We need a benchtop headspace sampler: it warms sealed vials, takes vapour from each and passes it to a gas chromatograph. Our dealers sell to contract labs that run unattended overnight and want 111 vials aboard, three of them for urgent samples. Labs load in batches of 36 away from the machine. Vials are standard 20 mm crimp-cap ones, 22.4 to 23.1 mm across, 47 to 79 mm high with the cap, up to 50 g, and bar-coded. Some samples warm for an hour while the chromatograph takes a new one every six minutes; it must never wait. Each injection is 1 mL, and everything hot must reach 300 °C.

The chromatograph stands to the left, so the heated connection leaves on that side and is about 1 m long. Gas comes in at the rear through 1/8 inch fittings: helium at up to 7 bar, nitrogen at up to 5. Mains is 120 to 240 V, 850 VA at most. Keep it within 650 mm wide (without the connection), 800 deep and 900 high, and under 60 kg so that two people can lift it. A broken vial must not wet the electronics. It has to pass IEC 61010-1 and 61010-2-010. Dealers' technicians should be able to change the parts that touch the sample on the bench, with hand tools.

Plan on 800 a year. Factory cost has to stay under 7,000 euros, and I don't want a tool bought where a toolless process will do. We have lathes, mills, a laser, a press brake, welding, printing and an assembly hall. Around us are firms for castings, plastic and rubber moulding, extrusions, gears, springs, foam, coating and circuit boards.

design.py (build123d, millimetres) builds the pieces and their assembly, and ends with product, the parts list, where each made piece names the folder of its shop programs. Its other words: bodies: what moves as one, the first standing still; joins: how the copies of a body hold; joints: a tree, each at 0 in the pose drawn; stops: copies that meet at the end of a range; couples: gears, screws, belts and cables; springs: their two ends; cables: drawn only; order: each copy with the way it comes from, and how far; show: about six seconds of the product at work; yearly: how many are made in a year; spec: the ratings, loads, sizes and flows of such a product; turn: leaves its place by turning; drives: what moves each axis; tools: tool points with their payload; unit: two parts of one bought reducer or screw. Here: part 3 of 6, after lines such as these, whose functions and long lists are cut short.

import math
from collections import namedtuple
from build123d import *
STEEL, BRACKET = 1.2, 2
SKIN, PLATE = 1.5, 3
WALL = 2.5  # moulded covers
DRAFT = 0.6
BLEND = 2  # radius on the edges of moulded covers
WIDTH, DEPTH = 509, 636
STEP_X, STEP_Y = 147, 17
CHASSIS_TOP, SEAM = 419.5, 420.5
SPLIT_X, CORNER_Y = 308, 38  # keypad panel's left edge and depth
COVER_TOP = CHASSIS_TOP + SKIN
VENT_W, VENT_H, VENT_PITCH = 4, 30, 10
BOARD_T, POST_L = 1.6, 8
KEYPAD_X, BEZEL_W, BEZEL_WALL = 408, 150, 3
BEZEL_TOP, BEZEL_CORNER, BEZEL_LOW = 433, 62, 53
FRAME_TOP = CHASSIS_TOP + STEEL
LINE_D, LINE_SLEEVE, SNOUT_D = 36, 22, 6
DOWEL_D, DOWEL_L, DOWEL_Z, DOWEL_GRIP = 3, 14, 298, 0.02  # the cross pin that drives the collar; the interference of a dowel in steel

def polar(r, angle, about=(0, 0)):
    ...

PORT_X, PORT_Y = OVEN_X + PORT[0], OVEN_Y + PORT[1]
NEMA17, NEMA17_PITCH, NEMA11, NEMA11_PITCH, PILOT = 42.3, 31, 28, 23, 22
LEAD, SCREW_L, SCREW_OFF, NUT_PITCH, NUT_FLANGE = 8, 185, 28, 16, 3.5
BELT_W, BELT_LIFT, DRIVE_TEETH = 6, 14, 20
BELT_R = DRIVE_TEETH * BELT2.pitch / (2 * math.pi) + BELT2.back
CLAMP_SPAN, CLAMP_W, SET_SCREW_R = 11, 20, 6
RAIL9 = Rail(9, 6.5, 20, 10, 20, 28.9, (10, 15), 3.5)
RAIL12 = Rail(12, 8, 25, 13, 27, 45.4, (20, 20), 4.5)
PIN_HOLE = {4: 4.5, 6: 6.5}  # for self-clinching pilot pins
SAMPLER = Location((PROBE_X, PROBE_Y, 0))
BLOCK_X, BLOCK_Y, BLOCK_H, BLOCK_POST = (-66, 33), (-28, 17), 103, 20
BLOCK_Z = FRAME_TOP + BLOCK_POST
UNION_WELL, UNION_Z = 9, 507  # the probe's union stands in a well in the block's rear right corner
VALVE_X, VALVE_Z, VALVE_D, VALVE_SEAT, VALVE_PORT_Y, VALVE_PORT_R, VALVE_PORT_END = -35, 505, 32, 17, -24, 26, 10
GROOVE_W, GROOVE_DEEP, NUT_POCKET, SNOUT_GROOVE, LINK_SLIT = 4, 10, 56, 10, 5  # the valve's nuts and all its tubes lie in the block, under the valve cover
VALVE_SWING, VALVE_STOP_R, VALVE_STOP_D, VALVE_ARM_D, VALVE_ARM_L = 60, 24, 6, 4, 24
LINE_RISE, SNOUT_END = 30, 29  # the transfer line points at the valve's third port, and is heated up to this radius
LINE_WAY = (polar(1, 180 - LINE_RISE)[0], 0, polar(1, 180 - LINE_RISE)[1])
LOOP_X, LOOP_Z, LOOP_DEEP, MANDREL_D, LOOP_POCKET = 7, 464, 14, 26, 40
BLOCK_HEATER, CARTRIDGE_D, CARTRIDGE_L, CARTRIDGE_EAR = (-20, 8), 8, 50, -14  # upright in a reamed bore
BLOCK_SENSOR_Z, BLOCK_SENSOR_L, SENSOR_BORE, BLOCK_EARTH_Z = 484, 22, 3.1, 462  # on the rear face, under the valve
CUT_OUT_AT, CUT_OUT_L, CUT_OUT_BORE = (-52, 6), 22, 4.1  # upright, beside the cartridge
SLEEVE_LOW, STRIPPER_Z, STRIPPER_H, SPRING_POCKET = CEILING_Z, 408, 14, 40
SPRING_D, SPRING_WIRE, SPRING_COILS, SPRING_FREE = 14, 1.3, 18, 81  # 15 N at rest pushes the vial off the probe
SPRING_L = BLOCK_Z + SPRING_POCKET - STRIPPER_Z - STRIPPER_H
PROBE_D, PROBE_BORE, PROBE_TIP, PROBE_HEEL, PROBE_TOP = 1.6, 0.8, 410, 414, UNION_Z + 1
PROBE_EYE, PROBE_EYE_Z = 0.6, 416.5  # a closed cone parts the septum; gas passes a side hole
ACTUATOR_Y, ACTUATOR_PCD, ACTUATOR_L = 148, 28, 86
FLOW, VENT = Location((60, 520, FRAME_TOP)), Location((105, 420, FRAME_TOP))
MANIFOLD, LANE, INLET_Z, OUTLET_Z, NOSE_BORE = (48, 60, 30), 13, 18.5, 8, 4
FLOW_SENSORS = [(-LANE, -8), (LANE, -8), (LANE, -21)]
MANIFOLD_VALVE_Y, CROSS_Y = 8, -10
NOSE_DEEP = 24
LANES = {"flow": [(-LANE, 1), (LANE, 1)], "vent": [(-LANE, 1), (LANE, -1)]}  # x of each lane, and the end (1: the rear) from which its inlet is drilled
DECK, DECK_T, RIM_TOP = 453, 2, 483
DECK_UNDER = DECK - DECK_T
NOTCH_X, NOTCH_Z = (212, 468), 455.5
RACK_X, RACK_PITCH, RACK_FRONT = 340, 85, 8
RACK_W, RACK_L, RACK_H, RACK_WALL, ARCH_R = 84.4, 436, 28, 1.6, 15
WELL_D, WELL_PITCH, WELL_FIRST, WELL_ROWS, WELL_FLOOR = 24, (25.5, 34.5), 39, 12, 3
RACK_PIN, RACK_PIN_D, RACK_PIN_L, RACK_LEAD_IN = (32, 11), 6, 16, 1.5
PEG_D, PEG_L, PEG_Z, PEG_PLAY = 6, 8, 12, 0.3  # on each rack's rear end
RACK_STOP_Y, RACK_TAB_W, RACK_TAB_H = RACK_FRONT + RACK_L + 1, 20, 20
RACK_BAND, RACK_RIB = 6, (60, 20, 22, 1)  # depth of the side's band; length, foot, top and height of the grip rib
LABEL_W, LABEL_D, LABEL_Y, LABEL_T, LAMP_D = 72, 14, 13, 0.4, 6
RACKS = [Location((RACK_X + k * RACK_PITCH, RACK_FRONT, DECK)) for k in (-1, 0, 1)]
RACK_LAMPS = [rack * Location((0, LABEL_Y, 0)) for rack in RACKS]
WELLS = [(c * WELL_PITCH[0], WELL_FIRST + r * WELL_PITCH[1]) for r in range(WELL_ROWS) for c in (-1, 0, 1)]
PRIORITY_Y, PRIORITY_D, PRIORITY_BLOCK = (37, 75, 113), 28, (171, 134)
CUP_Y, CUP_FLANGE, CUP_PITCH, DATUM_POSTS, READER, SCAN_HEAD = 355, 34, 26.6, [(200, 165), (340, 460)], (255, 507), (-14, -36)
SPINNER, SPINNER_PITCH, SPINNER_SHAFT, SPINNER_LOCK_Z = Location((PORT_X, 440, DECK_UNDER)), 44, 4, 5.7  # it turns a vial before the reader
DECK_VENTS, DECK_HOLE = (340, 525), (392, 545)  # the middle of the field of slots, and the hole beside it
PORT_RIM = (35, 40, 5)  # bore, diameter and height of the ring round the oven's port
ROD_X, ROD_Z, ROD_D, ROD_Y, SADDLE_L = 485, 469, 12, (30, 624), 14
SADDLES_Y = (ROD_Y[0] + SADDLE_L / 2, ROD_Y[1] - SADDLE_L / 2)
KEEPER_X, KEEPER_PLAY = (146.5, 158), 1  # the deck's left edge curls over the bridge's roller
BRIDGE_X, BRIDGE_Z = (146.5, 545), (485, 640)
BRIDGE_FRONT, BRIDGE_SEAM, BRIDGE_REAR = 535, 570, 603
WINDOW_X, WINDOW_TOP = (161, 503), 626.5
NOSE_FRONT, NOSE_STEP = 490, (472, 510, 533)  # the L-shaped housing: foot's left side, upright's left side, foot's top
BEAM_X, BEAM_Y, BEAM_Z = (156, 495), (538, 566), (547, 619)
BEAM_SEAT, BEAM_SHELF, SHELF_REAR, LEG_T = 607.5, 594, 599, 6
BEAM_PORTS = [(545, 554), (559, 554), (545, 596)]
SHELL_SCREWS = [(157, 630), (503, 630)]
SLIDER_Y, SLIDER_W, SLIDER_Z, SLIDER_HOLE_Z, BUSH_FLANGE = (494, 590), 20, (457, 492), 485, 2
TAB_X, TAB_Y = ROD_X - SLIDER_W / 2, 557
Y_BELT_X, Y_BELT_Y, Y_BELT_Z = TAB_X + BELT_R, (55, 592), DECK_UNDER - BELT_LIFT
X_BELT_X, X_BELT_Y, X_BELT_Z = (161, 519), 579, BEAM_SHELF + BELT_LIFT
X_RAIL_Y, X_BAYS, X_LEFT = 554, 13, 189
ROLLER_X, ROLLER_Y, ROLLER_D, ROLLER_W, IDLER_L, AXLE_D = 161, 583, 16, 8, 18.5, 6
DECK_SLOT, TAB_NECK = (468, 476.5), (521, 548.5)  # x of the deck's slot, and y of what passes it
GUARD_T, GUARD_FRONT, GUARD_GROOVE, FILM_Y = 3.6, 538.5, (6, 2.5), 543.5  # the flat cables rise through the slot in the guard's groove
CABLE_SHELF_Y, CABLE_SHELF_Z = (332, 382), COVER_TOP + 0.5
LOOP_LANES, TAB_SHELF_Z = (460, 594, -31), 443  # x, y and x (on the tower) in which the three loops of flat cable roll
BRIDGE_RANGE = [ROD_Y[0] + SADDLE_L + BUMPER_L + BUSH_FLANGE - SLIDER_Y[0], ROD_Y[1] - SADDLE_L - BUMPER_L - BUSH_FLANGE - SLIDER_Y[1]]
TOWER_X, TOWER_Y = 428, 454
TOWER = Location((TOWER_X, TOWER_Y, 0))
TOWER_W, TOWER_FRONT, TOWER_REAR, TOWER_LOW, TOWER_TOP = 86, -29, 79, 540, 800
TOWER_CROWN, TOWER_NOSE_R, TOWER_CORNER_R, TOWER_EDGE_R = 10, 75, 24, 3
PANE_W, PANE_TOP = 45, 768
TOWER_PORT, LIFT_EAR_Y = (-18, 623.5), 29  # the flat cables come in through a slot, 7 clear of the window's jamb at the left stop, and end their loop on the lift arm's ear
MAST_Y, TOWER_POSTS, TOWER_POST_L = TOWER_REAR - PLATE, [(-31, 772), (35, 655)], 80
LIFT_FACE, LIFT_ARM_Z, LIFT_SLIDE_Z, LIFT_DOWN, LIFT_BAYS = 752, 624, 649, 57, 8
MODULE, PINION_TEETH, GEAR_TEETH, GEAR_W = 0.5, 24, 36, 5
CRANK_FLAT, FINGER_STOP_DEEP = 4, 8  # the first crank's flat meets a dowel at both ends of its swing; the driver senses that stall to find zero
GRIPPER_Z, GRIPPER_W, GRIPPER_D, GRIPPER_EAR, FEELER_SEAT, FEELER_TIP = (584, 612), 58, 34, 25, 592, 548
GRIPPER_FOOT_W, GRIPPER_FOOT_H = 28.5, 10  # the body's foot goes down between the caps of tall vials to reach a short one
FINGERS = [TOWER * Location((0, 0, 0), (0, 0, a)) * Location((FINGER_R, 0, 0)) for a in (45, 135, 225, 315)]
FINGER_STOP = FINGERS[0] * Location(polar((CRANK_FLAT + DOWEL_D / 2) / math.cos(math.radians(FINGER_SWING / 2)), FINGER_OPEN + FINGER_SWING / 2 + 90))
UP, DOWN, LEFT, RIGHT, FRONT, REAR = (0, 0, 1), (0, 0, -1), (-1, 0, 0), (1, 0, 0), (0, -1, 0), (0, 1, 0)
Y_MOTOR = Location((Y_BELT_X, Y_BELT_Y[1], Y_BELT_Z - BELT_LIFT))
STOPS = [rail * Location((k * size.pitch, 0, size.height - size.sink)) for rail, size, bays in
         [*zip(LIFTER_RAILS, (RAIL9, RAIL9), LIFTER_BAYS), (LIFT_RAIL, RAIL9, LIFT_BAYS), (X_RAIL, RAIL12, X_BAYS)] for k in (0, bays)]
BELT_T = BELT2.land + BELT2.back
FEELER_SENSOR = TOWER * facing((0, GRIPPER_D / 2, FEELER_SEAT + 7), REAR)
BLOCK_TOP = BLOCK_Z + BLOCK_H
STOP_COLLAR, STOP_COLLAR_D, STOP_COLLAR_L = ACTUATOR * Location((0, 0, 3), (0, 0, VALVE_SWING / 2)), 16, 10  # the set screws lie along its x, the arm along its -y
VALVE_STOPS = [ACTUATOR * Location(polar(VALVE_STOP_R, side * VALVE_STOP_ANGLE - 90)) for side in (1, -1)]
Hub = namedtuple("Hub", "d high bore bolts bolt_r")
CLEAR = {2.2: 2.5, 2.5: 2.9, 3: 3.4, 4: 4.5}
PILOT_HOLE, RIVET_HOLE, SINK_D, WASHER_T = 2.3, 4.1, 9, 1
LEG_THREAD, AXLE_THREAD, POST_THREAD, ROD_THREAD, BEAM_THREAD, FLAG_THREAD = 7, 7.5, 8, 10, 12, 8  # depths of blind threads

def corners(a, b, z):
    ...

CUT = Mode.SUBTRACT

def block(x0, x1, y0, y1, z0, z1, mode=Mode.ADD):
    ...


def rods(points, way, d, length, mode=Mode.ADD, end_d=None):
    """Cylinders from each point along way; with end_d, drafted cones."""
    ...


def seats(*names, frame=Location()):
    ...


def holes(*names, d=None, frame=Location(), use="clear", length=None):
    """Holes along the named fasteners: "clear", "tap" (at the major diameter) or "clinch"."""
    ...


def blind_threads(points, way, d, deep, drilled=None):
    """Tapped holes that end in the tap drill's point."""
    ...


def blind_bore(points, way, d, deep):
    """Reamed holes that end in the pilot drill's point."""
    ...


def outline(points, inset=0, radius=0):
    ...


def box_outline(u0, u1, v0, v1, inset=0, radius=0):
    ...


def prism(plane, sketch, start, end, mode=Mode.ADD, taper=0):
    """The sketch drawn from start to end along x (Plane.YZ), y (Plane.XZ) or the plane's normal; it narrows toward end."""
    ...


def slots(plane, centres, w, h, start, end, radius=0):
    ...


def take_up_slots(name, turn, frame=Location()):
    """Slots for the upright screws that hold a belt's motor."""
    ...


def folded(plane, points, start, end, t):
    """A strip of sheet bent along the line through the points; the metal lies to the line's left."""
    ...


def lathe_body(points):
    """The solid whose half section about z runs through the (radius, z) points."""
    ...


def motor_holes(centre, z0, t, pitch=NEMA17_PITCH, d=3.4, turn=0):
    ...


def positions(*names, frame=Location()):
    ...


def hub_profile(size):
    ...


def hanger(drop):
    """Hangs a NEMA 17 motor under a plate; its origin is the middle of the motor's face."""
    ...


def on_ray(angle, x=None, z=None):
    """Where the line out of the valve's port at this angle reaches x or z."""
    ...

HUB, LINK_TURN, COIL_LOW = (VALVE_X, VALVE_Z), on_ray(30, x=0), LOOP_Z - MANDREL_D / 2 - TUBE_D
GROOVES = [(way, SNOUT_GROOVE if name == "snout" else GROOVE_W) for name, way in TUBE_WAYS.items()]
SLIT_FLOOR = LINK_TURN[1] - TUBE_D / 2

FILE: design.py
def make_valve_block():
    front, rear = BLOCK_Y
    with BuildPart() as body:
        block(*BLOCK_X, front, rear, BLOCK_Z, BLOCK_TOP)
        prism(Plane.XY, box_outline(-UNION_WELL, 60, -UNION_WELL, 60, radius=UNION_WELL), UNION_Z, BLOCK_TOP, CUT)
        block(-LINK_SLIT / 2, LINK_SLIT / 2, front, 0, SLIT_FLOOR, BLOCK_TOP, CUT)
        rods([(LOOP_X, front, LOOP_Z)], REAR, LOOP_POCKET, LOOP_DEEP, CUT)
        rods([(LOOP_X, front, LOOP_Z)], REAR, MANDREL_D, LOOP_DEEP)
        with BuildSketch(mode=Mode.PRIVATE) as grooves:
            with Locations(HUB):
                Circle(NUT_POCKET / 2)
            for way, wide in GROOVES:
                for a, b in zip(way, way[1:]):
                    with Locations((Vector(a) + Vector(b)) / 2):
                        SlotCenterToCenter(math.dist(a, b), wide, rotation=math.degrees(math.atan2(b[1] - a[1], b[0] - a[0])))
            with Locations((LOOP_X, LOOP_Z)):
                Circle(LOOP_POCKET / 2 - 1, mode=CUT)
        prism(Plane.XZ, grooves.sketch, front, front + GROOVE_DEEP, CUT)
        rods([(VALVE_X, front, VALVE_Z)], REAR, VALVE_D + 0.4, VALVE_SEAT, CUT)
        rods([(VALVE_X, front, VALVE_Z)], REAR, 12.5, rear - front, CUT)
        blind_threads([(x, front, z) for x, _, z in positions("valve cover", frame=SAMPLER)], REAR, 4, 9)
        blind_threads([(x, front + VALVE_SEAT, z) for x, _, z in positions("valve", frame=SAMPLER)], REAR, 3, 8)
        blind_threads([(x, y, BLOCK_Z) for x, y, _ in positions("block", frame=SAMPLER)], UP, 4, 11)
        blind_threads([(x, y, BLOCK_Z) for x, y, _ in positions("sleeve", frame=SAMPLER)], UP, 3, 9)
        blind_bore([(*BLOCK_HEATER, BLOCK_TOP)], DOWN, CARTRIDGE_D, CARTRIDGE_L)
        for name, d in (("cartridge", 3), ("probe cover", 4)):
            blind_threads([(x, y, BLOCK_TOP) for x, y, _ in positions(name, frame=SAMPLER)], DOWN, d, 9)
        blind_threads([(VALVE_X, rear, BLOCK_EARTH_Z)], FRONT, 4, 9)
        for mouth, way, d, deep in (((VALVE_X, rear, BLOCK_SENSOR_Z), FRONT, SENSOR_BORE, BLOCK_SENSOR_L), ((*CUT_OUT_AT, BLOCK_TOP), DOWN, CUT_OUT_BORE, CUT_OUT_L)):
            blind_threads([mouth], way, 6, 9)
            rods([mouth], way, d, deep, CUT)
            rods([Vector(mouth) + Vector(way) * deep], way, d, 0.3 * d, CUT, end_d=0.1)
        rods([(0, 0, BLOCK_Z)], UP, SPRING_D + 2, SPRING_POCKET, CUT)
        rods([(0, 0, BLOCK_Z)], UP, 6.8, BLOCK_H, CUT)
        rods([(0, 0, UNION_Z)], DOWN, 8, 10, CUT)
    return body.part


def make_valve_cover():
    """It lies flat on the block, which heats it, and shuts the nuts, the tubes and the loop in."""
    with BuildPart() as cover:
        prism(Plane.XZ, box_outline(*BLOCK_X, BLOCK_Z, BLOCK_TOP, radius=2), BLOCK_Y[0] - PLATE, BLOCK_Y[0])
        rods([(VALVE_X, BLOCK_Y[0], VALVE_Z)], FRONT, VALVE_D + 0.6, PLATE, CUT)
        holes("valve cover", frame=SAMPLER)
    return cover.part


def make_probe_cover():
    """The block heats it, and it shuts the union's well and the slit of the link to the valve."""
    top, low, right, (front, rear), start = BLOCK_TOP + SKIN, UNION_Z + 0.5, BLOCK_X[1], BLOCK_Y, 0.5 - UNION_WELL
    with BuildPart() as cover:
        prism(Plane.XY, outline([(-28, front), (right - 2 * SKIN, front), (right - 2 * SKIN, rear - 2 * SKIN), (-12, rear - 2 * SKIN), (-12, -3), (-28, -3)]), BLOCK_TOP, top)
        folded(Plane.XZ, [(right, low), (right, top), (0, top)], start, rear - 2 * SKIN - 0.5, SKIN)
        folded(Plane.YZ, [(rear, low), (rear, top), (0, top)], start, right - 2 * SKIN - 0.5, SKIN)
        holes("probe cover", frame=SAMPLER)
    return cover.part


SLEEVE = [(13.5, SLEEVE_LOW), (15, SLEEVE_LOW), (15, BLOCK_Z - 3), (22, BLOCK_Z - 3), (22, BLOCK_Z), (13.3, BLOCK_Z), (13, BLOCK_Z - 0.3), (13, STRIPPER_Z), (12, STRIPPER_Z), (12, SLEEVE_LOW + 3)]
STRIPPER = [(1, 0), (12.45, 0), (12.95, 0.5), (12.95, STRIPPER_H), (5.5, STRIPPER_H), (5.5, STRIPPER_H + 2), (1, STRIPPER_H + 2)]
STOP_COLLAR_BODY = hub_profile(Hub(STOP_COLLAR_D, STOP_COLLAR_L, 6, 0, 0))


def make_probe_sleeve():
    with BuildPart() as sleeve:
        add(lathe_body(SLEEVE))
        holes("sleeve", frame=SAMPLER)
    return sleeve.part


def make_stripper():
    return lathe_body(STRIPPER)


def make_stripper_spring():
    return lathe_body([(SPRING_D / 2 - SPRING_WIRE, 0), (SPRING_D / 2, 0), (SPRING_D / 2, SPRING_L), (SPRING_D / 2 - SPRING_WIRE, SPRING_L)])


def valve_port(angle, r=VALVE_PORT_R):
    x, z = polar(r, angle, (VALVE_X, VALVE_Z))
    return x, VALVE_PORT_Y, z


PROBE_POINT = [(0, PROBE_TIP), (0.15, PROBE_TIP), (PROBE_D / 2, PROBE_HEEL - 1), (PROBE_D / 2, PROBE_HEEL), (PROBE_BORE / 2 - 0.01, PROBE_HEEL), (PROBE_BORE / 2 - 0.01, PROBE_HEEL + 1), (0, PROBE_HEEL + 1)]


def make_probe():
    with BuildPart() as probe:
        add(ring(PROBE_BORE, PROBE_D, PROBE_HEEL, PROBE_TOP))
        rods([(0, 0, PROBE_EYE_Z)], RIGHT, PROBE_EYE, PROBE_D, CUT)
    return probe.part


def make_probe_tip():
    return lathe_body(PROBE_POINT)


def make_stop_collar():
    """It sits on the motor's shaft and carries the arm, so the stops take the stall torque before the coupling."""
    with BuildPart() as collar:
        add(lathe_body(STOP_COLLAR_BODY))
        rods([(0, 0, STOP_COLLAR_L / 2)], RIGHT, 4, STOP_COLLAR_D, CUT)
        rods([(0, 0, STOP_COLLAR_L / 2)], FRONT, VALVE_ARM_D - DOWEL_GRIP, STOP_COLLAR_D, CUT)
    return collar.part


def make_actuator_bracket():
    with BuildPart() as bracket:
        folded(Plane.YZ, [(ACTUATOR_Y - BRACKET, VALVE_Z + 22), (ACTUATOR_Y - BRACKET, FRAME_TOP), (ACTUATOR_Y + 24, FRAME_TOP)], VALVE_X - 25, VALVE_X + 25, BRACKET)
        rods([(VALVE_X, ACTUATOR_Y, VALVE_Z)], FRONT, PILOT + 0.2, BRACKET, CUT)
        holes("actuator", frame=SAMPLER)
        holes("actuator foot", use="clinch", frame=SAMPLER)
        rods([(SAMPLER.inverse() * stop).position for stop in VALVE_STOPS], FRONT, PIN_HOLE[VALVE_STOP_D], BRACKET, CUT)
    return bracket.part


THERMAL_HOOD, THERMAL_WALL, THERMAL_TOP, THERMAL_FLOOR = (-80, 52, -62, 66), 8, 588, 16
TONGUE_W, THERMAL_PLAY, LEAD_SLIT = 24, 0.2, 3


def thermal_hood_body(inset):
    with BuildPart() as body:
        prism(Plane.XY, box_outline(*THERMAL_HOOD, inset, 14 - inset), FRAME_TOP, THERMAL_TOP - inset, taper=1)
    return body.part


def thermal_gates(play):
    """The strips of the wall under the valve's standoff and under the transfer line's snout; they are slots in the hood and tongues on its base."""
    half, (_, high), (x, low) = TONGUE_W / 2 + play, on_ray(180 - LINE_RISE, x=-100), on_ray(180 - LINE_RISE, x=-60)
    with BuildPart() as gates:
        prism(Plane.XY, box_outline(-100, x, VALVE_PORT_Y - half, VALVE_PORT_Y + half), FRAME_TOP, high, taper=DRAFT)
        prism(Plane.XZ, outline([(-101, high), (-100, high), (x, low), (x, high + 1), (-101, high + 1)]), VALVE_PORT_Y - TONGUE_W, VALVE_PORT_Y + TONGUE_W, CUT)
        prism(Plane.XY, box_outline(VALVE_X - half, VALVE_X + half, 40, 80), FRAME_TOP, VALVE_Z, taper=DRAFT)
    return gates.part


def thermal_bores():
    rods([(VALVE_X, 40, VALVE_Z)], REAR, 12.6, 40, CUT)
    rods([valve_port(180 - LINE_RISE, SNOUT_END)], LINE_WAY, SNOUT_D + 0.6, 50, CUT)


def make_thermal_hood():
    with BuildPart() as hood:
        add(thermal_hood_body(0))
        add(thermal_hood_body(THERMAL_WALL), mode=CUT)
        add(thermal_gates(THERMAL_PLAY), mode=CUT)
        thermal_bores()
    return hood.part

def make_thermal_base():
    """It lies between block and frame, and closes the hood."""
    top, (x0, x1, y0, y1) = FRAME_TOP + THERMAL_FLOOR, THERMAL_HOOD
    with BuildPart() as base:
        add(thermal_hood_body(0))
        add(thermal_gates(0), mode=Mode.INTERSECT)
        prism(Plane.XY, box_outline(x0, x1, y0, y1, THERMAL_WALL), THERMAL_TOP, top, CUT, taper=DRAFT)
        prism(Plane.XY, box_outline(x0, x1, y0, y1, THERMAL_WALL + THERMAL_PLAY, 6), FRAME_TOP, top, taper=1)
        thermal_bores()
        prism(Plane.XY, box_outline(VALVE_X - LEAD_SLIT / 2 - 0.2, VALVE_X + LEAD_SLIT / 2 + 0.2, 40, 80), VALVE_Z, BLOCK_SENSOR_Z - LEAD_SLIT / 2, CUT, taper=DRAFT)  # leads and gas tubes
        rods([(x, y, FRAME_TOP) for x, y, _ in positions("block", frame=SAMPLER)], UP, 10.3, THERMAL_FLOOR, CUT, end_d=10.7)
        rods([(0, 0, FRAME_TOP)], UP, 30.6, THERMAL_FLOOR, CUT, end_d=31)
        slots(Plane.XY, [(0, 0)], 46, 10, top - 3, top, 4)  # the sleeve's screws
    return base.part


def lane_bores(kind):
    """Mouth, direction and depth of each lane's inlet, which is high and meets the valve's neck, and of its outlet, which is low and meets the nose."""
    half = MANIFOLD[1] / 2
    return [((x, end * half, z), (0, -end, 0), half - end * MANIFOLD_VALVE_Y - short) for x, side in LANES[kind] for end, z, short in ((side, INLET_Z, 2), (-side, OUTLET_Z, 1))]


def manifold(kind, top_ports):
    """Two gas lanes along y; the nose of a cartridge valve closes the bore between each one's inlet and outlet."""
    w, l, h = MANIFOLD
    with BuildPart() as body:
        block(-w / 2, w / 2, -l / 2, l / 2, 0, h)
        for mouth, way, deep in lane_bores(kind):
            blind_threads([mouth], way, 5, 6, deep)
        blind_threads([(x, MANIFOLD_VALVE_Y, h) for x in (-LANE, LANE)], DOWN, 8, 7, 15)
        rods([(x, MANIFOLD_VALVE_Y, h) for x in (-LANE, LANE)], DOWN, NOSE_BORE, NOSE_DEEP, CUT)
        rods([(x, MANIFOLD_VALVE_Y, h - NOSE_DEEP) for x in (-LANE, LANE)], DOWN, NOSE_BORE, 0.3 * NOSE_BORE, CUT, end_d=0.1)
        blind_threads([(x, y, h) for x, y in top_ports], DOWN, 5, 6, h - OUTLET_Z)
        blind_threads([(x, y, 0) for x, y, _ in positions("manifolds", frame=FLOW)[:2]], UP, 4, 11)
    return body.part


def make_flow_manifold():
    return manifold("flow", FLOW_SENSORS)


def make_vent_manifold():
    """The first lane's outlet is the line to the vial. A cross passage and a riser lead it to the inlet of the second lane, whose outlet is the vent."""
    with BuildPart() as body:
        add(manifold("vent", [(LANE, CROSS_Y)]))
        blind_threads([(MANIFOLD[0] / 2, CROSS_Y, OUTLET_Z)], LEFT, 5, 6, MANIFOLD[0] / 2 + LANE)
    return body.part


# Tray
RACK_PINS = [tuple((rack * Location((s * RACK_PIN[0], RACK_PIN[1], 0))).position)[:2] for rack in RACKS for s in (-1, 1)]


def make_deck():
    (left, lip), right, rear = KEEPER_X, WIDTH - 3.3, DEPTH - 1
    keeper = DECK + ROLLER_D + KEEPER_PLAY + DECK_T
    with BuildPart() as deck:
        block(left + 2 * DECK_T, right, 4, rear - 2 * DECK_T, DECK_UNDER, DECK)
        folded(Plane.XZ, [(lip, keeper), (left, keeper), (left, DECK_UNDER), (170, DECK_UNDER)], 30, rear - 6, DECK_T)
        folded(Plane.YZ, [(rear, COVER_TOP + 0.5), (rear, DECK), (620, DECK)], left + 6, 492, DECK_T)
        holes("deck", "front rim", "side rim", "wells", "datum posts", "reader", "bridge idler", "rack stop", "cable shelf", "spinner")
        take_up_slots("bridge hanger", 90)
        holes("rod", "bridge sensor", "cup", use="clinch")
        holes("tray board", use="clinch", length=12)
        rods([(PORT_X, PORT_Y, DECK)], DOWN, PORT_RIM[0], DECK_T, CUT)
        rods([SPINNER.position], UP, 8.2, DECK_T, CUT)
        rods([(*p, DECK) for p in RACK_PINS], DOWN, PIN_HOLE[RACK_PIN_D], DECK_T, CUT)
        slots(Plane.XY, [(rack.position.X, RACK_STOP_Y + BRACKET) for rack in RACKS], RACK_TAB_W + 0.3, 2 * BRACKET + 0.4, DECK_UNDER, DECK)
        rods([lamp.position for lamp in RACK_LAMPS], DOWN, LAMP_D + 0.4, DECK_T, CUT)
        low, high = (y + end for y, end in zip(TAB_NECK, BRIDGE_RANGE))
        prism(Plane.XY, box_outline(*DECK_SLOT, low - 1.5, high + 1.5, radius=1), DECK_UNDER, DECK, CUT)  # for the belt tab and the cable guard
        with BuildSketch(mode=Mode.PRIVATE) as vents:
            with Locations(DECK_VENTS):
                with GridLocations(VENT_PITCH, 35, 8, 3):
                    SlotOverall(24, VENT_W, rotation=90)
            with Locations(DECK_HOLE):
                Circle(2.5)
        prism(Plane.XY, vents.sketch, DECK_UNDER, DECK, CUT)
        slots(Plane.XY, [(READER[0], READER[1] + 68)], 20, 10, DECK_UNDER, DECK, 3)  # reader's lead
    return deck.part


def make_port_rim():
    """Bonded to the deck, it keeps spills out of the oven's port."""
    bore, d, high = PORT_RIM
    return ring(bore, d, 0, high)


def make_cable_shelf():
    """It hangs under the deck and carries the fixed end of the bridge's flat cables, so they come off with the tray"""
    web = LOOP_LANES[0] - 9
    with BuildPart() as shelf:
        folded(Plane.XZ, [(430, DECK_UNDER - SKIN), (web, DECK_UNDER - SKIN), (web, CABLE_SHELF_Z), (LOOP_LANES[0] + 7, CABLE_SHELF_Z)], *CABLE_SHELF_Y, SKIN)
        holes("cable shelf", use="clinch")
    return shelf.part


def make_spinner_ring():
    """It lies on the deck round the spinner's cup, under the heads of the motor's screws."""
    with BuildPart() as plate:
        with BuildSketch():
            Circle(20)
            SlotCenterToCenter(SPINNER_PITCH, 10, rotation=90)
            Circle(16.75, mode=CUT)
            with GridLocations(0, SPINNER_PITCH, 1, 2):
                Circle(CLEAR[3] / 2, mode=CUT)
        extrude(amount=SKIN)
    return plate.part


def make_rack_stop():
    """It lies under the deck; its three tabs take the racks' pegs."""
    under, xs = DECK_UNDER - BRACKET, [rack.position.X for rack in RACKS]
    with BuildPart() as stop:
        block(xs[0] - RACK_TAB_W / 2, xs[-1] + RACK_TAB_W / 2, RACK_STOP_Y + 2 * BRACKET + 1, RACK_STOP_Y + 17, under, DECK_UNDER)
        for x in xs:
            folded(Plane.YZ, [(RACK_STOP_Y, DECK + RACK_TAB_H), (RACK_STOP_Y, under), (RACK_STOP_Y + 10, under)], x - RACK_TAB_W / 2, x + RACK_TAB_W / 2, BRACKET)
        rods([(x, RACK_STOP_Y, DECK + PEG_Z) for x in xs], REAR, PEG_D + PEG_PLAY, BRACKET, CUT)
        holes("rack stop", use="clinch")
        slots(Plane.XY, [(DATUM_POSTS[1][0], DATUM_POSTS[1][1] + 5)], 10, 20, under, DECK_UNDER, 4)  # round the datum post's screw
    return stop.part


def rim_body(inset):
    """The front rim's two raised ends and the sill between them; an inset body is the room inside."""
    left, right = NOTCH_X
    x, y = PRIORITY_BLOCK
    plan = [(STEP_X, 0), (WIDTH, 0), (WIDTH, CORNER_Y), (right, CORNER_Y), (right, RACK_FRONT - 0.2), (left, RACK_FRONT - 0.2), (left, y), (x, y), (x, 26), (STEP_X, 26)]
    with BuildPart() as body:
        prism(Plane.XY, outline(plan, inset), SEAM, RIM_TOP - inset, taper=DRAFT)
        prism(Plane.XY, box_outline(left - inset - 0.5, right + inset + 0.5, -9, 20), RIM_TOP + 1, NOTCH_Z - inset, CUT, taper=DRAFT)
        if not inset:
            fillet(body.edges().group_by(Axis.Z)[-1], BLEND)
    return body.part


def make_front_rim():
    with BuildPart() as rim:
        add(rim_body(0))
        add(rim_body(WALL), mode=CUT)
        prism(Plane.XY, box_outline(STEP_X + WALL + 0.4, WIDTH - WALL - 0.1, WALL + 0.1, 200), SEAM, DECK, CUT, taper=DRAFT)  # the deck lies under it
        prism(Plane.XY, box_outline(KEYPAD_X - BEZEL_W / 2 - 0.5, KEYPAD_X + BEZEL_W / 2 + 0.5, -5, 5), SEAM, BEZEL_TOP + 0.5, CUT, taper=DRAFT)
        prism(Plane.XY, box_outline(ROD_X - 11, ROD_X + 11, CORNER_Y - 6, CORNER_Y + 4), DECK, ROD_Z + 8, CUT, taper=DRAFT)
        rods([(PORT_X, y, RIM_TOP) for y in PRIORITY_Y], DOWN, PRIORITY_D, WALL, CUT)
        bosses, tall = [(x, y, DECK) for x, y, _ in positions("front rim")], RIM_TOP - WALL - DECK
        rods(bosses, UP, 5.6, tall, end_d=6.2)
        rods(bosses, UP, PILOT_HOLE + 0.1, 22, CUT, end_d=PILOT_HOLE - 0.3)
    return rim.part


SIDE_RIM = [(WIDTH - 3, SEAM + 0.7), (WIDTH, SEAM + 0.7), (WIDTH, RIM_TOP), (WIDTH - 3, RIM_TOP), (WIDTH - 3, DECK_UNDER), (495, DECK_UNDER), (495, DECK_UNDER - 4), (WIDTH - 3, DECK_UNDER - 4)]
SIDE_RIM_Y = (CORNER_Y + 0.6, DEPTH)


def make_side_rim():
    with BuildPart() as rim:
        prism(Plane.XZ, outline(SIDE_RIM), *SIDE_RIM_Y)
        holes("side rim", use="tap")
    return rim.part


def rack_body(inset):
    with BuildPart() as body:
        prism(Plane.XY, box_outline(-RACK_W / 2, RACK_W / 2, 0, RACK_L, inset, 3 - inset), 0, RACK_H - inset, taper=DRAFT)
    return body.part


def make_rack():
    """Its origin is the middle of its front foot."""
    top, under, (first, last) = RACK_H - RACK_WALL, WELL_FLOOR - RACK_WALL, (WELLS[0][1], WELLS[-1][1])
    with BuildPart() as rack:
        add(rack_body(0))
        add(rack_body(RACK_WALL), mode=CUT)
        prism(Plane.XY, box_outline(-RACK_W, RACK_W, first - 6, last + 6), 0, RACK_H - RACK_BAND, CUT, taper=DRAFT)  # the wells show under the sides' bands
        rods([(*p, under) for p in WELLS], UP, WELL_D + 1.8, top - under, end_d=WELL_D + 2.4)
        for _, y in WELLS[::3]:  # webs between the wells of a row
            prism(Plane.XY, box_outline(-WELL_PITCH[0], WELL_PITCH[0], y - 6.5, y + 6.5), top, under, taper=DRAFT)
        for x in (-WELL_PITCH[0], WELL_PITCH[0]):  # and from row to row
            prism(Plane.XY, box_outline(x - 0.9, x + 0.9, first, last), top, under, taper=DRAFT)
        with Locations(*[(*p, 0) for p in WELLS]):
            add(lathe_body([(0, 0), (1.6, 0), (1.6, WELL_FLOOR), (WELL_D / 2 - 0.25, WELL_FLOOR), (WELL_D / 2, RACK_H - RACK_LEAD_IN), (WELL_D / 2 + RACK_LEAD_IN, RACK_H), (0, RACK_H)]), mode=CUT)
        rods([(0, -1, -1)], REAR, 2 * ARCH_R, 5, CUT)  # finger hold
        long, low, high, out = RACK_RIB
        block(-long / 2, long / 2, -out, 1, low, high)
        slots(Plane.XY, [(0, LABEL_Y)], LABEL_W, LABEL_D, RACK_H - LABEL_T, RACK_H, 1)
        rods([(x * (RACK_W / 2 - 3), y, RACK_H) for x in (-1, 1) for y in (3, RACK_L - 3)], UP, 3.6, 0.8, end_d=3.2)  # corner lugs
        rods([(x * WELL_PITCH[0] / 2, first + row * WELL_PITCH[1], RACK_H) for x in (-1, 1) for row in (3.5, 7.5)], DOWN, 7, 0.3, CUT)  # round seats
        sockets = [(s * RACK_PIN[0], RACK_PIN[1], 0) for s in (-1, 1)]
        rods(sockets, UP, 10.2, top, end_d=10.7)
        rods(sockets, UP, RACK_PIN_D + 0.45, top - 1, CUT, end_d=RACK_PIN_D)
        rods(sockets, UP, RACK_PIN_D + 0.4 + 2 * RACK_LEAD_IN, RACK_LEAD_IN + 0.2, CUT, end_d=RACK_PIN_D)
        rods([(0, RACK_L - 1, PEG_Z)], REAR, PEG_D + 0.1, 5, end_d=PEG_D)
        rods([(0, RACK_L + 4, PEG_Z)], REAR, PEG_D, PEG_L - 4, end_d=2.5)
    return rack.part


CUP_FLOOR, PRIORITY_R, PRIORITY_H = 5, PRIORITY_D / 2 - 0.3, RIM_TOP - DECK
PRIORITY_WELL = [(2, 0), (PRIORITY_R - 0.4, 0), (PRIORITY_R, 0.4), (PRIORITY_R, PRIORITY_H), (13.2, PRIORITY_H), (WELL_D / 2, PRIORITY_H - 3), (WELL_D / 2, CUP_FLOOR), (2, CUP_FLOOR)]
DECK_CUP = [(2, 0), (23, 0), (23, 3), (15, 3), (14, 28), (13.2, 28), (WELL_D / 2, 25), (WELL_D / 2, CUP_FLOOR), (2, CUP_FLOOR)]  # the cooling station
SPINNER_FLOOR = 9  # the low cup leaves the label bare
SPINNER_CUP = [(SPINNER_SHAFT / 2, 2.5), (16, 2.5), (16, SPINNER_FLOOR), (14, SPINNER_FLOOR), (14, 22), (13.2, 22), (11.7, 20), (11.7, SPINNER_FLOOR), (SPINNER_SHAFT / 2, SPINNER_FLOOR)]
DATUM_POST = [(0, 0), (7, 0), (7, 3), (4, 3), (4, 61), (3, 62), (0, 62)]  # the gripper finds its zero on these


def make_priority_well():
    return lathe_body(PRIORITY_WELL)


def make_deck_cup():
    with BuildPart() as cup:
        add(lathe_body(DECK_CUP))
        block(-CUP_FLANGE / 2, CUP_FLANGE / 2, -CUP_FLANGE / 2, CUP_FLANGE / 2, 0, 30, Mode.INTERSECT)
        rods(corners(CUP_PITCH, CUP_PITCH, 0), UP, CLEAR[3], 3, CUT)
    return cup.part


def make_spinner_cup():
    """Its origin is on its motor's face."""
    with BuildPart() as cup:
        add(lathe_body(SPINNER_CUP))
        rods([(0, 0, SPINNER_LOCK_Z)], RIGHT, 3, 17, CUT)
    return cup.part


def make_datum_post():
    with BuildPart() as post:
        add(lathe_body(DATUM_POST))
        blind_threads([(0, 0, 0)], UP, 4, POST_THREAD)
    return post.part


def make_guide_rod():
    with BuildPart() as rod:
        rods([(0, ROD_Y[0], 0)], REAR, ROD_D, ROD_Y[1] - ROD_Y[0])
        with Locations(*[(0, y, ROD_D / 2) for y in SADDLES_Y]):
            CounterSinkHole(CLEAR[4] / 2, SINK_D / 2, counter_sink_angle=90)
    return rod.part


SADDLE_W, SADDLE_H = 20, ROD_Z - DECK - 2


def make_rod_saddle():
    with BuildPart() as saddle:
        block(-SADDLE_W / 2, SADDLE_W / 2, -SADDLE_L / 2, SADDLE_L / 2, 0, SADDLE_H)
        rods([(0, -SADDLE_L / 2, ROD_Z - DECK)], REAR, ROD_D, SADDLE_L, CUT)
        rods([(0, 0, 0)], UP, CLEAR[4], SADDLE_H, CUT)
    return saddle.part


def make_bridge_hanger():
    with BuildPart() as bracket:
        add(hanger(2 * BELT_LIFT))
        holes("bridge hanger", use="clinch", frame=Y_MOTOR)
    return bracket.part


def axle_profile(long):
    return [(0, 0), (AXLE_D / 2 - 0.33, 0), (AXLE_D / 2 - 0.03, 0.3), (AXLE_D / 2 - 0.03, long + 0.2), (5, long + 0.2), (5, long + 2.2), (0, long + 2.2)]


def axle(long):
    with BuildPart() as pin:
        add(lathe_body(axle_profile(long)))
        if long > 10:
            blind_threads([(0, 0, 0)], UP, 3, AXLE_THREAD)
        else:
            rods([(0, 0, 0)], UP, 3, long + 3, CUT)
    return pin.part


def make_idler_axle():
    return axle(IDLER_L)


def make_roller_axle():
    return axle(ROLLER_W)


DRUM_R = BELT_R - BELT_T
IDLER_FLANGES = (BELT_LIFT - 3.5, BELT_LIFT + 3.5)
IDLER = [(AXLE_D / 2, 0.1), (5, 0.1), (5, BELT_LIFT - 4.5), (9, BELT_LIFT - 4.5), (9, IDLER_FLANGES[0]), *((DRUM_R, z) for z in IDLER_FLANGES),
         (9, IDLER_FLANGES[1]), (9, IDLER_L + 0.1), (AXLE_D / 2, IDLER_L + 0.1)]
ROLLER_BODY = [(AXLE_D / 2, 0.1), (ROLLER_D / 2 - 0.5, 0.1), (ROLLER_D / 2, 0.6), (ROLLER_D / 2, ROLLER_W - 0.4), (ROLLER_D / 2 - 0.5, ROLLER_W + 0.1), (AXLE_D / 2, ROLLER_W + 0.1)]


def make_idler():
    return lathe_body(IDLER)


def make_roller():
    return lathe_body(ROLLER_BODY)


def make_belt_clamp():
    with BuildPart() as clamp:
        with BuildSketch():
            RectangleRounded(CLAMP_SPAN + 7, CLAMP_W, 1.5)
            with GridLocations(CLAMP_SPAN, 0, 2, 1):
                Circle(CLEAR[3] / 2, mode=CUT)
        extrude(amount=BRACKET)
    return clamp.part


# Bridge
def make_belt_tab():
    (front, neck), rear, low, top = TAB_NECK, TAB_Y + 11, Y_BELT_Z - 10.5, SLIDER_HOLE_Z + 6
    with BuildPart() as tab:
        prism(Plane.YZ, outline([(GUARD_FRONT + 1, low), (rear, low), (rear, DECK_UNDER - 1.5), (neck, DECK_UNDER - 1.5), (neck, SLIDER_Z[0]), (rear, SLIDER_Z[0]), (rear, top), (GUARD_FRONT + 1, top)],
                                radius=1.5), TAB_X - BRACKET, TAB_X)
        block(TAB_X - BRACKET, TAB_X, front, FILM_Y, TAB_SHELF_Z + 2 * BRACKET, ROD_Z)
        folded(Plane.XZ, [(LOOP_LANES[0] - 5, TAB_SHELF_Z), (TAB_X, TAB_SHELF_Z), (TAB_X, ROD_Z)], front, front + 16, BRACKET)  # shelf for the cable clip
        holes("tab")
        holes("bridge clamp", use="clinch")
    return tab.part


GUARD_X, GUARD_Z, GUARD_FILLET = TAB_X - BRACKET - GUARD_T, (DECK_UNDER - 1, SLIDER_HOLE_Z - 6, SLIDER_HOLE_Z + 6), 3
GUARD = [(GUARD_FRONT, GUARD_Z[0]), (TAB_NECK[1], GUARD_Z[0]), (TAB_NECK[1], GUARD_Z[1]), (TAB_Y + 12, GUARD_Z[1]), (TAB_Y + 12, GUARD_Z[2]), (GUARD_FRONT, GUARD_Z[2])]


def make_cable_guard():
    """It holds the flat cables on the belt tab, and shields them from the edge of the deck's slot."""
    wide, deep = GUARD_GROOVE
    with BuildPart() as guard:
        with BuildSketch(mode=Mode.PRIVATE) as face:
            Polygon(*GUARD, align=None)
            fillet(face.vertices().sort_by_distance(GUARD[2])[0], GUARD_FILLET)
        prism(Plane.YZ, face.sketch, GUARD_X, GUARD_X + GUARD_T)
        block(GUARD_X + GUARD_T - deep, GUARD_X + GUARD_T, FILM_Y - wide / 2, FILM_Y + wide / 2, GUARD_Z[0], GUARD_Z[2], CUT)
        with Locations(*seats("tab")):
            CounterSinkHole(CLEAR[4] / 2, SINK_D / 2, counter_sink_angle=90)
    return guard.part


BUSH_D = 16


def make_slider():
    with BuildPart() as slider:
        block(TAB_X, TAB_X + SLIDER_W, *SLIDER_Y, *SLIDER_Z)
        rods([(ROD_X, SLIDER_Y[0], ROD_Z)], REAR, BUSH_D, SLIDER_Y[1] - SLIDER_Y[0], CUT)
        rods([(TAB_X, y, z) for _, y, z in positions("tab", "slider")], RIGHT, 4, SLIDER_W, CUT)
    return slider.part


LEG_REAR = BRIDGE_REAR - WALL


def make_left_leg():
    low, front = DECK + ROLLER_D + 6, BEAM_Y[0] + 1
    truss = [(front + 5, 506), (LEG_REAR - 5, 506), (LEG_REAR - 5, 546), (front + 5, 546)]
    middle = tuple(sum(p[k] for p in truss) / 4 for k in (0, 1))
    with BuildPart() as leg:
        prism(Plane.YZ, outline([(front, low), (LEG_REAR, low), (LEG_REAR, BEAM_SHELF - 2), (BEAM_Y[1], BEAM_SHELF - 2), (BEAM_Y[1], BEAM_SEAT - 1), (front, BEAM_SEAT - 1)], radius=3),
              BEAM_X[0] - LEG_T, BEAM_X[0])
        for a, b in zip(truss, truss[1:] + truss[:1]):
            prism(Plane.YZ, outline([a, b, middle], 3, 1.5), BEAM_X[0] - LEG_T, BEAM_X[0], CUT)
        holes("roller bracket", use="tap")
        with Locations(*seats("left leg")):
            CounterSinkHole(CLEAR[4] / 2, SINK_D / 2, counter_sink_angle=90)
        for x, _, z in positions("rear shell")[:1]:
            blind_threads([(x, LEG_REAR, z)], FRONT, 3, LEG_THREAD)
    return leg.part


def make_roller_bracket():
    """It reaches round the deck's keeper and holds the roller under it."""
    knee = DECK + ROLLER_D + 4
    with BuildPart() as bracket:
        folded(Plane.XZ, [(BEAM_X[0], 504), (BEAM_X[0], knee + (ROLLER_X - BEAM_X[0]) / math.tan(math.radians(25))), (ROLLER_X, knee), (ROLLER_X, DECK + 2)], ROLLER_Y - 15, ROLLER_Y + 15, BRACKET)
        holes("roller", "roller bracket")
    return bracket.part


def make_right_leg():
    low, front = SLIDER_Z[0], BEAM_Y[0] + 1
    with BuildPart() as leg:
        prism(Plane.YZ, outline([(505, low), (590, low), (590, 486), (LEG_REAR, 492), (LEG_REAR, 559), (556, 559), (556, BEAM_SEAT - 1), (front, BEAM_SEAT - 1), (front, 492), (505, 492)], radius=2),
              BEAM_X[1], BEAM_X[1] + LEG_T)
        holes("right leg", "slider")
        holes("link board 1", use="tap", length=BOARD_T + POST_L + LEG_T)
        blind_threads([(x, LEG_REAR, z) for x, _, z in positions("rear shell")[1:]], FRONT, 3, LEG_THREAD)
    return leg.part


BEAM_SECTION = [(BEAM_Y[0], BEAM_Z[0]), (BEAM_Y[1], BEAM_Z[0]), (BEAM_Y[1], BEAM_SHELF - 4), (SHELF_REAR, BEAM_SHELF - 4), (SHELF_REAR, BEAM_SHELF), (BEAM_Y[1], BEAM_SHELF), (BEAM_Y[1], BEAM_SEAT),
                (BEAM_Y[0] + 2, BEAM_SEAT), (BEAM_Y[0] + 2, BEAM_Z[1]), (BEAM_Y[0], BEAM_Z[1])]
BEAM_HOLLOW = [(BEAM_Y[0] + 2.5, 559), (BEAM_Y[1] - 2.5, 559), (BEAM_Y[1] - 2.5, BEAM_SEAT - 5), (550, BEAM_SEAT - 5), (550, 591), (BEAM_Y[0] + 2.5, 591)]
BEAM_MARK = (231, 551)  # small hole in the dark face


def make_beam():
    with BuildPart() as beam:
        prism(Plane.YZ, outline(BEAM_SECTION), *BEAM_X)
        prism(Plane.YZ, outline(BEAM_HOLLOW), *BEAM_X, CUT)
        for x, way in zip(BEAM_X, (RIGHT, LEFT)):
            blind_threads([(x, *p) for p in BEAM_PORTS], way, 4, BEAM_THREAD)
        holes("carriage rail", "motor plate", "sensors", use="tap")
        rods([(stop.position.X, X_RAIL_Y, BEAM_SEAT) for stop in STOPS[6:]], DOWN, 3, 6, CUT)
        holes("carriage idler")
        rods([(BEAM_MARK[0], BEAM_Y[0], BEAM_MARK[1])], REAR, 3, 3, CUT)
        rods([(BEAM_MARK[0], BEAM_Y[0] + 3, BEAM_MARK[1])], REAR, 3, 0.9, CUT, end_d=0.1)
    return beam.part


def make_motor_plate():
    x, y = X_BELT_X[1], X_BELT_Y
    with BuildPart() as plate:
        prism(Plane.XY, outline([(463, y - 11), (x - 21, y - 11), (x - 21, y - 21), (x + 21, y - 21), (x + 21, y + 21), (463, y + 21)], radius=2), BEAM_SHELF, BEAM_SHELF + BRACKET)
        motor_holes((x, y), BEAM_SHELF, BRACKET)
        take_up_slots("motor plate", 0)
    return plate.part


def shell_body(face, inset=0, skirt=0):
    """Half of the bridge's cover, from the seam to its face; skirt carries a room on past the open underside."""
    with BuildPart() as body:
        prism(Plane.XZ, box_outline(*BRIDGE_X, BRIDGE_Z[0] - skirt, BRIDGE_Z[1], inset), BRIDGE_SEAM, face + math.copysign(inset, BRIDGE_SEAM - face), taper=DRAFT)
        if not inset:
            fillet(body.edges().filter_by(lambda edge: abs(edge.center().Y - BRIDGE_SEAM) > 1 and edge.center().Z > BRIDGE_Z[0] + 1), BLEND)
    return body.part


def nose_body(inset=0, skirt=0):
    foot, upright, step = NOSE_STEP
    low, right, top = BRIDGE_Z[0] + 0.4 - skirt, BRIDGE_X[1] - 3, BRIDGE_Z[1] - 3
    with BuildPart() as body:
        prism(Plane.XZ, outline([(foot, low), (right, low), (right, top), (upright, top), (upright, step), (foot, step)], inset), BRIDGE_FRONT + WALL, NOSE_FRONT + inset, taper=DRAFT)
        if not inset:
            fillet(body.edges().filter_by(lambda edge: edge.center().Y < BRIDGE_FRONT and edge.center().Z > low + 1), BLEND)
    return body.part


def make_bridge_front_shell():
    with BuildPart() as shell:
        add(shell_body(BRIDGE_FRONT))
        add(shell_body(BRIDGE_FRONT, WALL, 20), mode=CUT)
        block(*WINDOW_X, BRIDGE_FRONT - 1, BRIDGE_FRONT + WALL, BRIDGE_Z[0] - 1, WINDOW_TOP, CUT)
        add(nose_body())
        add(nose_body(WALL, 20), mode=CUT)
        bosses, tall = [(x, BRIDGE_SEAM, z) for x, z in SHELL_SCREWS], BRIDGE_SEAM - BRIDGE_FRONT - WALL
        rods(bosses, FRONT, 5.8, tall, end_d=6.4)
        rods(bosses, FRONT, PILOT_HOLE + 0.1, 22, CUT, end_d=PILOT_HOLE - 0.3)
    return shell.part


def make_bridge_rear_shell():
    with BuildPart() as shell:
        add(shell_body(BRIDGE_REAR))
        block(BRIDGE_X[0] - 1, BRIDGE_X[1] + 1, BRIDGE_SEAM, BRIDGE_SEAM + 3, BRIDGE_Z[0] - 1, BRIDGE_Z[1] + 1, CUT)
        prism(Plane.XZ, box_outline(*BRIDGE_X, BRIDGE_Z[0] - 0.9, BRIDGE_Z[1], 1), BRIDGE_SEAM, BRIDGE_SEAM + 3)  # leaves a groove along the seam
        add(shell_body(BRIDGE_REAR, WALL, 20), mode=CUT)
        block(WINDOW_X[0], NOSE_STEP[0], LEG_REAR, BRIDGE_REAR, BRIDGE_Z[0] - 1, BEAM_Z[0], CUT)
        wells = [(x, BRIDGE_SEAM, z) for x, z in SHELL_SCREWS]
        rods(wells, REAR, 9.6, LEG_REAR - BRIDGE_SEAM, end_d=10.3)
        rods([(x, y + WALL, z) for x, y, z in wells], REAR, 6.4, BRIDGE_REAR - BRIDGE_SEAM - WALL, CUT, end_d=7.1)
        rods(wells, REAR, 3.4, WALL, CUT)
        holes("rear shell")
    return shell.part


# Tower and gripper
def make_carriage_bracket():
    top, tab = BEAM_SEAT + RAIL12.top, X_BELT_Y - BELT_R - TOWER_Y
    with BuildPart() as bracket:
        folded(Plane.YZ, [(TOWER_REAR + BRACKET, 578), (TOWER_REAR + BRACKET, top), (tab - 2 * BRACKET, top)], -22, 34, BRACKET)
        folded(Plane.YZ, [(tab - 10, top), (tab - BRACKET, top), (tab - BRACKET, X_BELT_Z - 10.5)], -CLAMP_W / 2, CLAMP_W / 2, BRACKET)
        block(15, 29, tab - 10, SHELF_REAR - TOWER_Y, top, top + BRACKET)  # arm for the cable clip
        holes("carriage", "lift rail", "tower", frame=TOWER)
        holes("carriage clamp", use="clinch", frame=TOWER)
    return bracket.part


def tower_section(inset, low):
    """The tower seen from behind: straight sides under a crowned top."""
    half = TOWER_W / 2
    crown = (half ** 2 + TOWER_CROWN ** 2) / (2 * TOWER_CROWN)
    with BuildSketch() as face:
        with Locations((0, TOWER_TOP - crown)):
            Circle(crown - inset)
        Polygon((inset - half, TOWER_TOP - crown), (half - inset, TOWER_TOP - crown), (half - inset, 820), (inset - half, 820), align=None, mode=Mode.INTERSECT)
        Polygon((inset - half, low), (half - inset, low), (half - inset, 780), (inset - half, 780), align=None)
    return face.sketch


def tower_body(inset=0, low=TOWER_LOW - 10):
    half, slope = TOWER_W / 2 - inset, math.tan(math.radians(DRAFT))
    crown = ((TOWER_W / 2) ** 2 + TOWER_CROWN ** 2) / (2 * TOWER_CROWN)
    with BuildSketch() as plan:
        Polygon((half, TOWER_REAR), (-half, TOWER_REAR), (120 * slope - half, TOWER_REAR - 120), (half - 120 * slope, TOWER_REAR - 120), align=None)
        with BuildSketch(mode=Mode.INTERSECT):
            with Locations((0, TOWER_FRONT + TOWER_NOSE_R)):
                Circle(TOWER_NOSE_R - inset)
            with Locations((0, TOWER_REAR)):
                Rectangle(200, 100)
        fillet(plan.vertices().filter_by(lambda v: v.Y < 0 and abs(v.X) > 20), TOWER_CORNER_R - inset)
    with BuildPart() as body:
        prism(Plane.XY, plan.sketch, low, TOWER_TOP + 1)
        with BuildPart(mode=Mode.INTERSECT):
            rods([(0, TOWER_REAR + 5, TOWER_TOP - crown)], (0, -1, -slope), 2 * (crown - inset), 130)
            block(-60, 60, -50, 100, low, TOWER_TOP - crown + 20)
    return body.part


def tower_outside():
    with BuildPart() as body:
        add(tower_body())
        fillet(body.faces().sort_by(Axis.Z)[-1].edges().filter_by(lambda edge: edge.center().Y < TOWER_REAR - 1), TOWER_EDGE_R)
        prism(Plane.YZ, outline([(-40, TOWER_LOW + 1.2), (TOWER_REAR + 1, TOWER_LOW), (TOWER_REAR + 1, 500), (-40, 500)]), -50, 50, CUT)
    return body.part


def make_tower_cover():
    with BuildPart() as cover:
        add(tower_outside())
        add(tower_body(WALL), mode=CUT)
        block(-PANE_W / 2, PANE_W / 2, -40, 0, 500, PANE_TOP, CUT)
        for (x, z), deep in zip(TOWER_POSTS, (10, 6)):  # bosses for brass inserts
            with BuildPart():
                rods([(x, MAST_Y - TOWER_POST_L, z)], FRONT, 7.4, 24, end_d=7.9)
                add(tower_body(WALL / 2), mode=Mode.INTERSECT)
            rods([(x, MAST_Y - TOWER_POST_L, z)], FRONT, 4, deep, CUT)
    return cover.part


def make_tower_window():
    half = PANE_W / 2 - 0.1
    with BuildPart() as pane:
        add(tower_body(WALL))
        add(tower_body(WALL + 1.2), mode=CUT)
        block(-half - 3, half + 3, -40, 0, TOWER_LOW + 1.2, PANE_TOP + 2, Mode.INTERSECT)  # the lip that is bonded behind the cover
        with BuildPart():
            add(tower_body())
            add(tower_body(WALL), mode=CUT)
            block(-half, half, -40, 0, TOWER_LOW + 1.2, PANE_TOP - 0.1, Mode.INTERSECT)
    return pane.part


def make_tower_back():
    with BuildPart() as back:
        prism(Plane.XZ, tower_section(WALL + 0.3, TOWER_LOW), MAST_Y, TOWER_REAR)
        holes("motor bracket 3", "tower cover", frame=TOWER)
        holes("tower", "lift rail", "sensors", use="tap", frame=TOWER)
        rods([(0, MAST_Y, stop.position.Z) for stop in STOPS[4:6]], REAR, 3, PLATE, CUT)
        holes("link board 2", use="clinch", frame=TOWER, length=BOARD_T + POST_L + PLATE)
        slots(Plane.XZ, [TOWER_PORT], 12, 6, MAST_Y, TOWER_REAR, 2.5)
    return back.part


def make_lift_arm():
    face, screw = MAST_Y - RAIL9.top, MAST_Y - SCREW_OFF
    with BuildPart() as arm:
        folded(Plane.YZ, [(40, LIFT_ARM_Z), (face, LIFT_ARM_Z), (face, LIFT_SLIDE_Z + 10)], -12, 12, BRACKET)
        prism(Plane.XY, outline([(-20, -17), (20, -17), (29, -8), (29, 17), (14, 36), (14, 58), (-14, 58), (-14, 36), (-26, 21), (-36, 21), (-36, 10), (-29, 3), (-29, -8)]),
              LIFT_ARM_Z, LIFT_ARM_Z + BRACKET)
        folded(Plane.YZ, [(15, LIFT_ARM_Z), (LIFT_EAR_Y, LIFT_ARM_Z), (LIFT_EAR_Y, LIFT_ARM_Z + 22)], LOOP_LANES[2] - 5, LOOP_LANES[2] + 5, BRACKET)
        motor_holes((0, 0), LIFT_ARM_Z, BRACKET, NEMA11_PITCH, CLEAR[2.5])
        rods([(0, screw, LIFT_ARM_Z)], UP, 9, BRACKET, CUT)
        holes("slides", "lift nut", "gripper", frame=TOWER, length=4)
        rods([(x, y, LIFT_ARM_Z) for x, y, _ in positions("link board 3", frame=TOWER)], UP, 3, BRACKET, CUT)
    return arm.part

GRIPPER_PLAN = [(x * a, y * b) for x, y in ((1, -1), (1, 1), (-1, 1), (-1, -1)) for a, b in ((GRIPPER_W / 2 - 8, GRIPPER_D / 2), (GRIPPER_W / 2, GRIPPER_D / 2 - 8))[::-x * y]]
GEAR_ROOM, FEELER_D, FEELER_HEAD, FEELER_WINDOW = 21, 8, 11, FEELER_SENSOR.position.Z
FINGER_AXES = [tuple((TOWER.inverse() * finger).position)[:2] for finger in FINGERS]
STOP_SEAT, STOP_HOLE = (*tuple((TOWER.inverse() * FINGER_STOP).position)[:2], GRIPPER_Z[0]), DOWEL_D - 0.1


def make_gripper_body():
    low, top = GRIPPER_Z
    with BuildPart() as body:
        prism(Plane.XY, outline(GRIPPER_PLAN), low, LIFT_ARM_Z)
        block(-GEAR_ROOM, GEAR_ROOM, -30, 30, top, LIFT_ARM_Z, CUT)
        for left, right in ((-GRIPPER_W / 2, -GRIPPER_FOOT_W / 2), (GRIPPER_FOOT_W / 2, GRIPPER_W / 2)):
            block(left, right, -30, 30, low, low + GRIPPER_FOOT_H, CUT)
        rods([(*p, low) for p in FINGER_AXES], UP, 4, top - low, CUT)
        rods([(0, 0, low)], UP, FEELER_D, top - low, CUT)
        rods([(0, 0, FEELER_SEAT)], UP, FEELER_HEAD, top - FEELER_SEAT, CUT)
        blind_threads([(x, y, LIFT_ARM_Z) for x, y, _ in positions("gripper", frame=TOWER)], DOWN, 3, 10)
        rods([STOP_SEAT], UP, STOP_HOLE, FINGER_STOP_DEEP, CUT)
        rods([(0, GRIPPER_D / 2, FEELER_WINDOW)], FRONT, 5, GRIPPER_D / 2, CUT)  # the sensor is screwed in here
    return body.part


CRANK_TOP, CRANK_DISC, GEAR_Z = GRIPPER_Z[0] - 0.2, 6, GRIPPER_Z[1] + 0.2
CRANK = [(0, CRANK_TOP - CRANK_DISC), (7, CRANK_TOP - CRANK_DISC), (7, CRANK_TOP), (1.96, CRANK_TOP), (1.96, GEAR_Z), (1.48, GEAR_Z), (1.48, GEAR_Z + GEAR_W - 0.3), (1.2, GEAR_Z + GEAR_W), (0, GEAR_Z + GEAR_W)]
FEELER = [(0, FEELER_TIP), (3, FEELER_TIP), (3.95, FEELER_TIP + 1), (3.95, FEELER_SEAT), (5.25, FEELER_SEAT), (5.25, FEELER_SEAT + 3), (0, FEELER_SEAT + 3)]
BACKLASH, GEAR_BORE, PINION_BORE, PIN_BORE = 0.05, 3, 5.03, 3.03  # with room for retaining compound
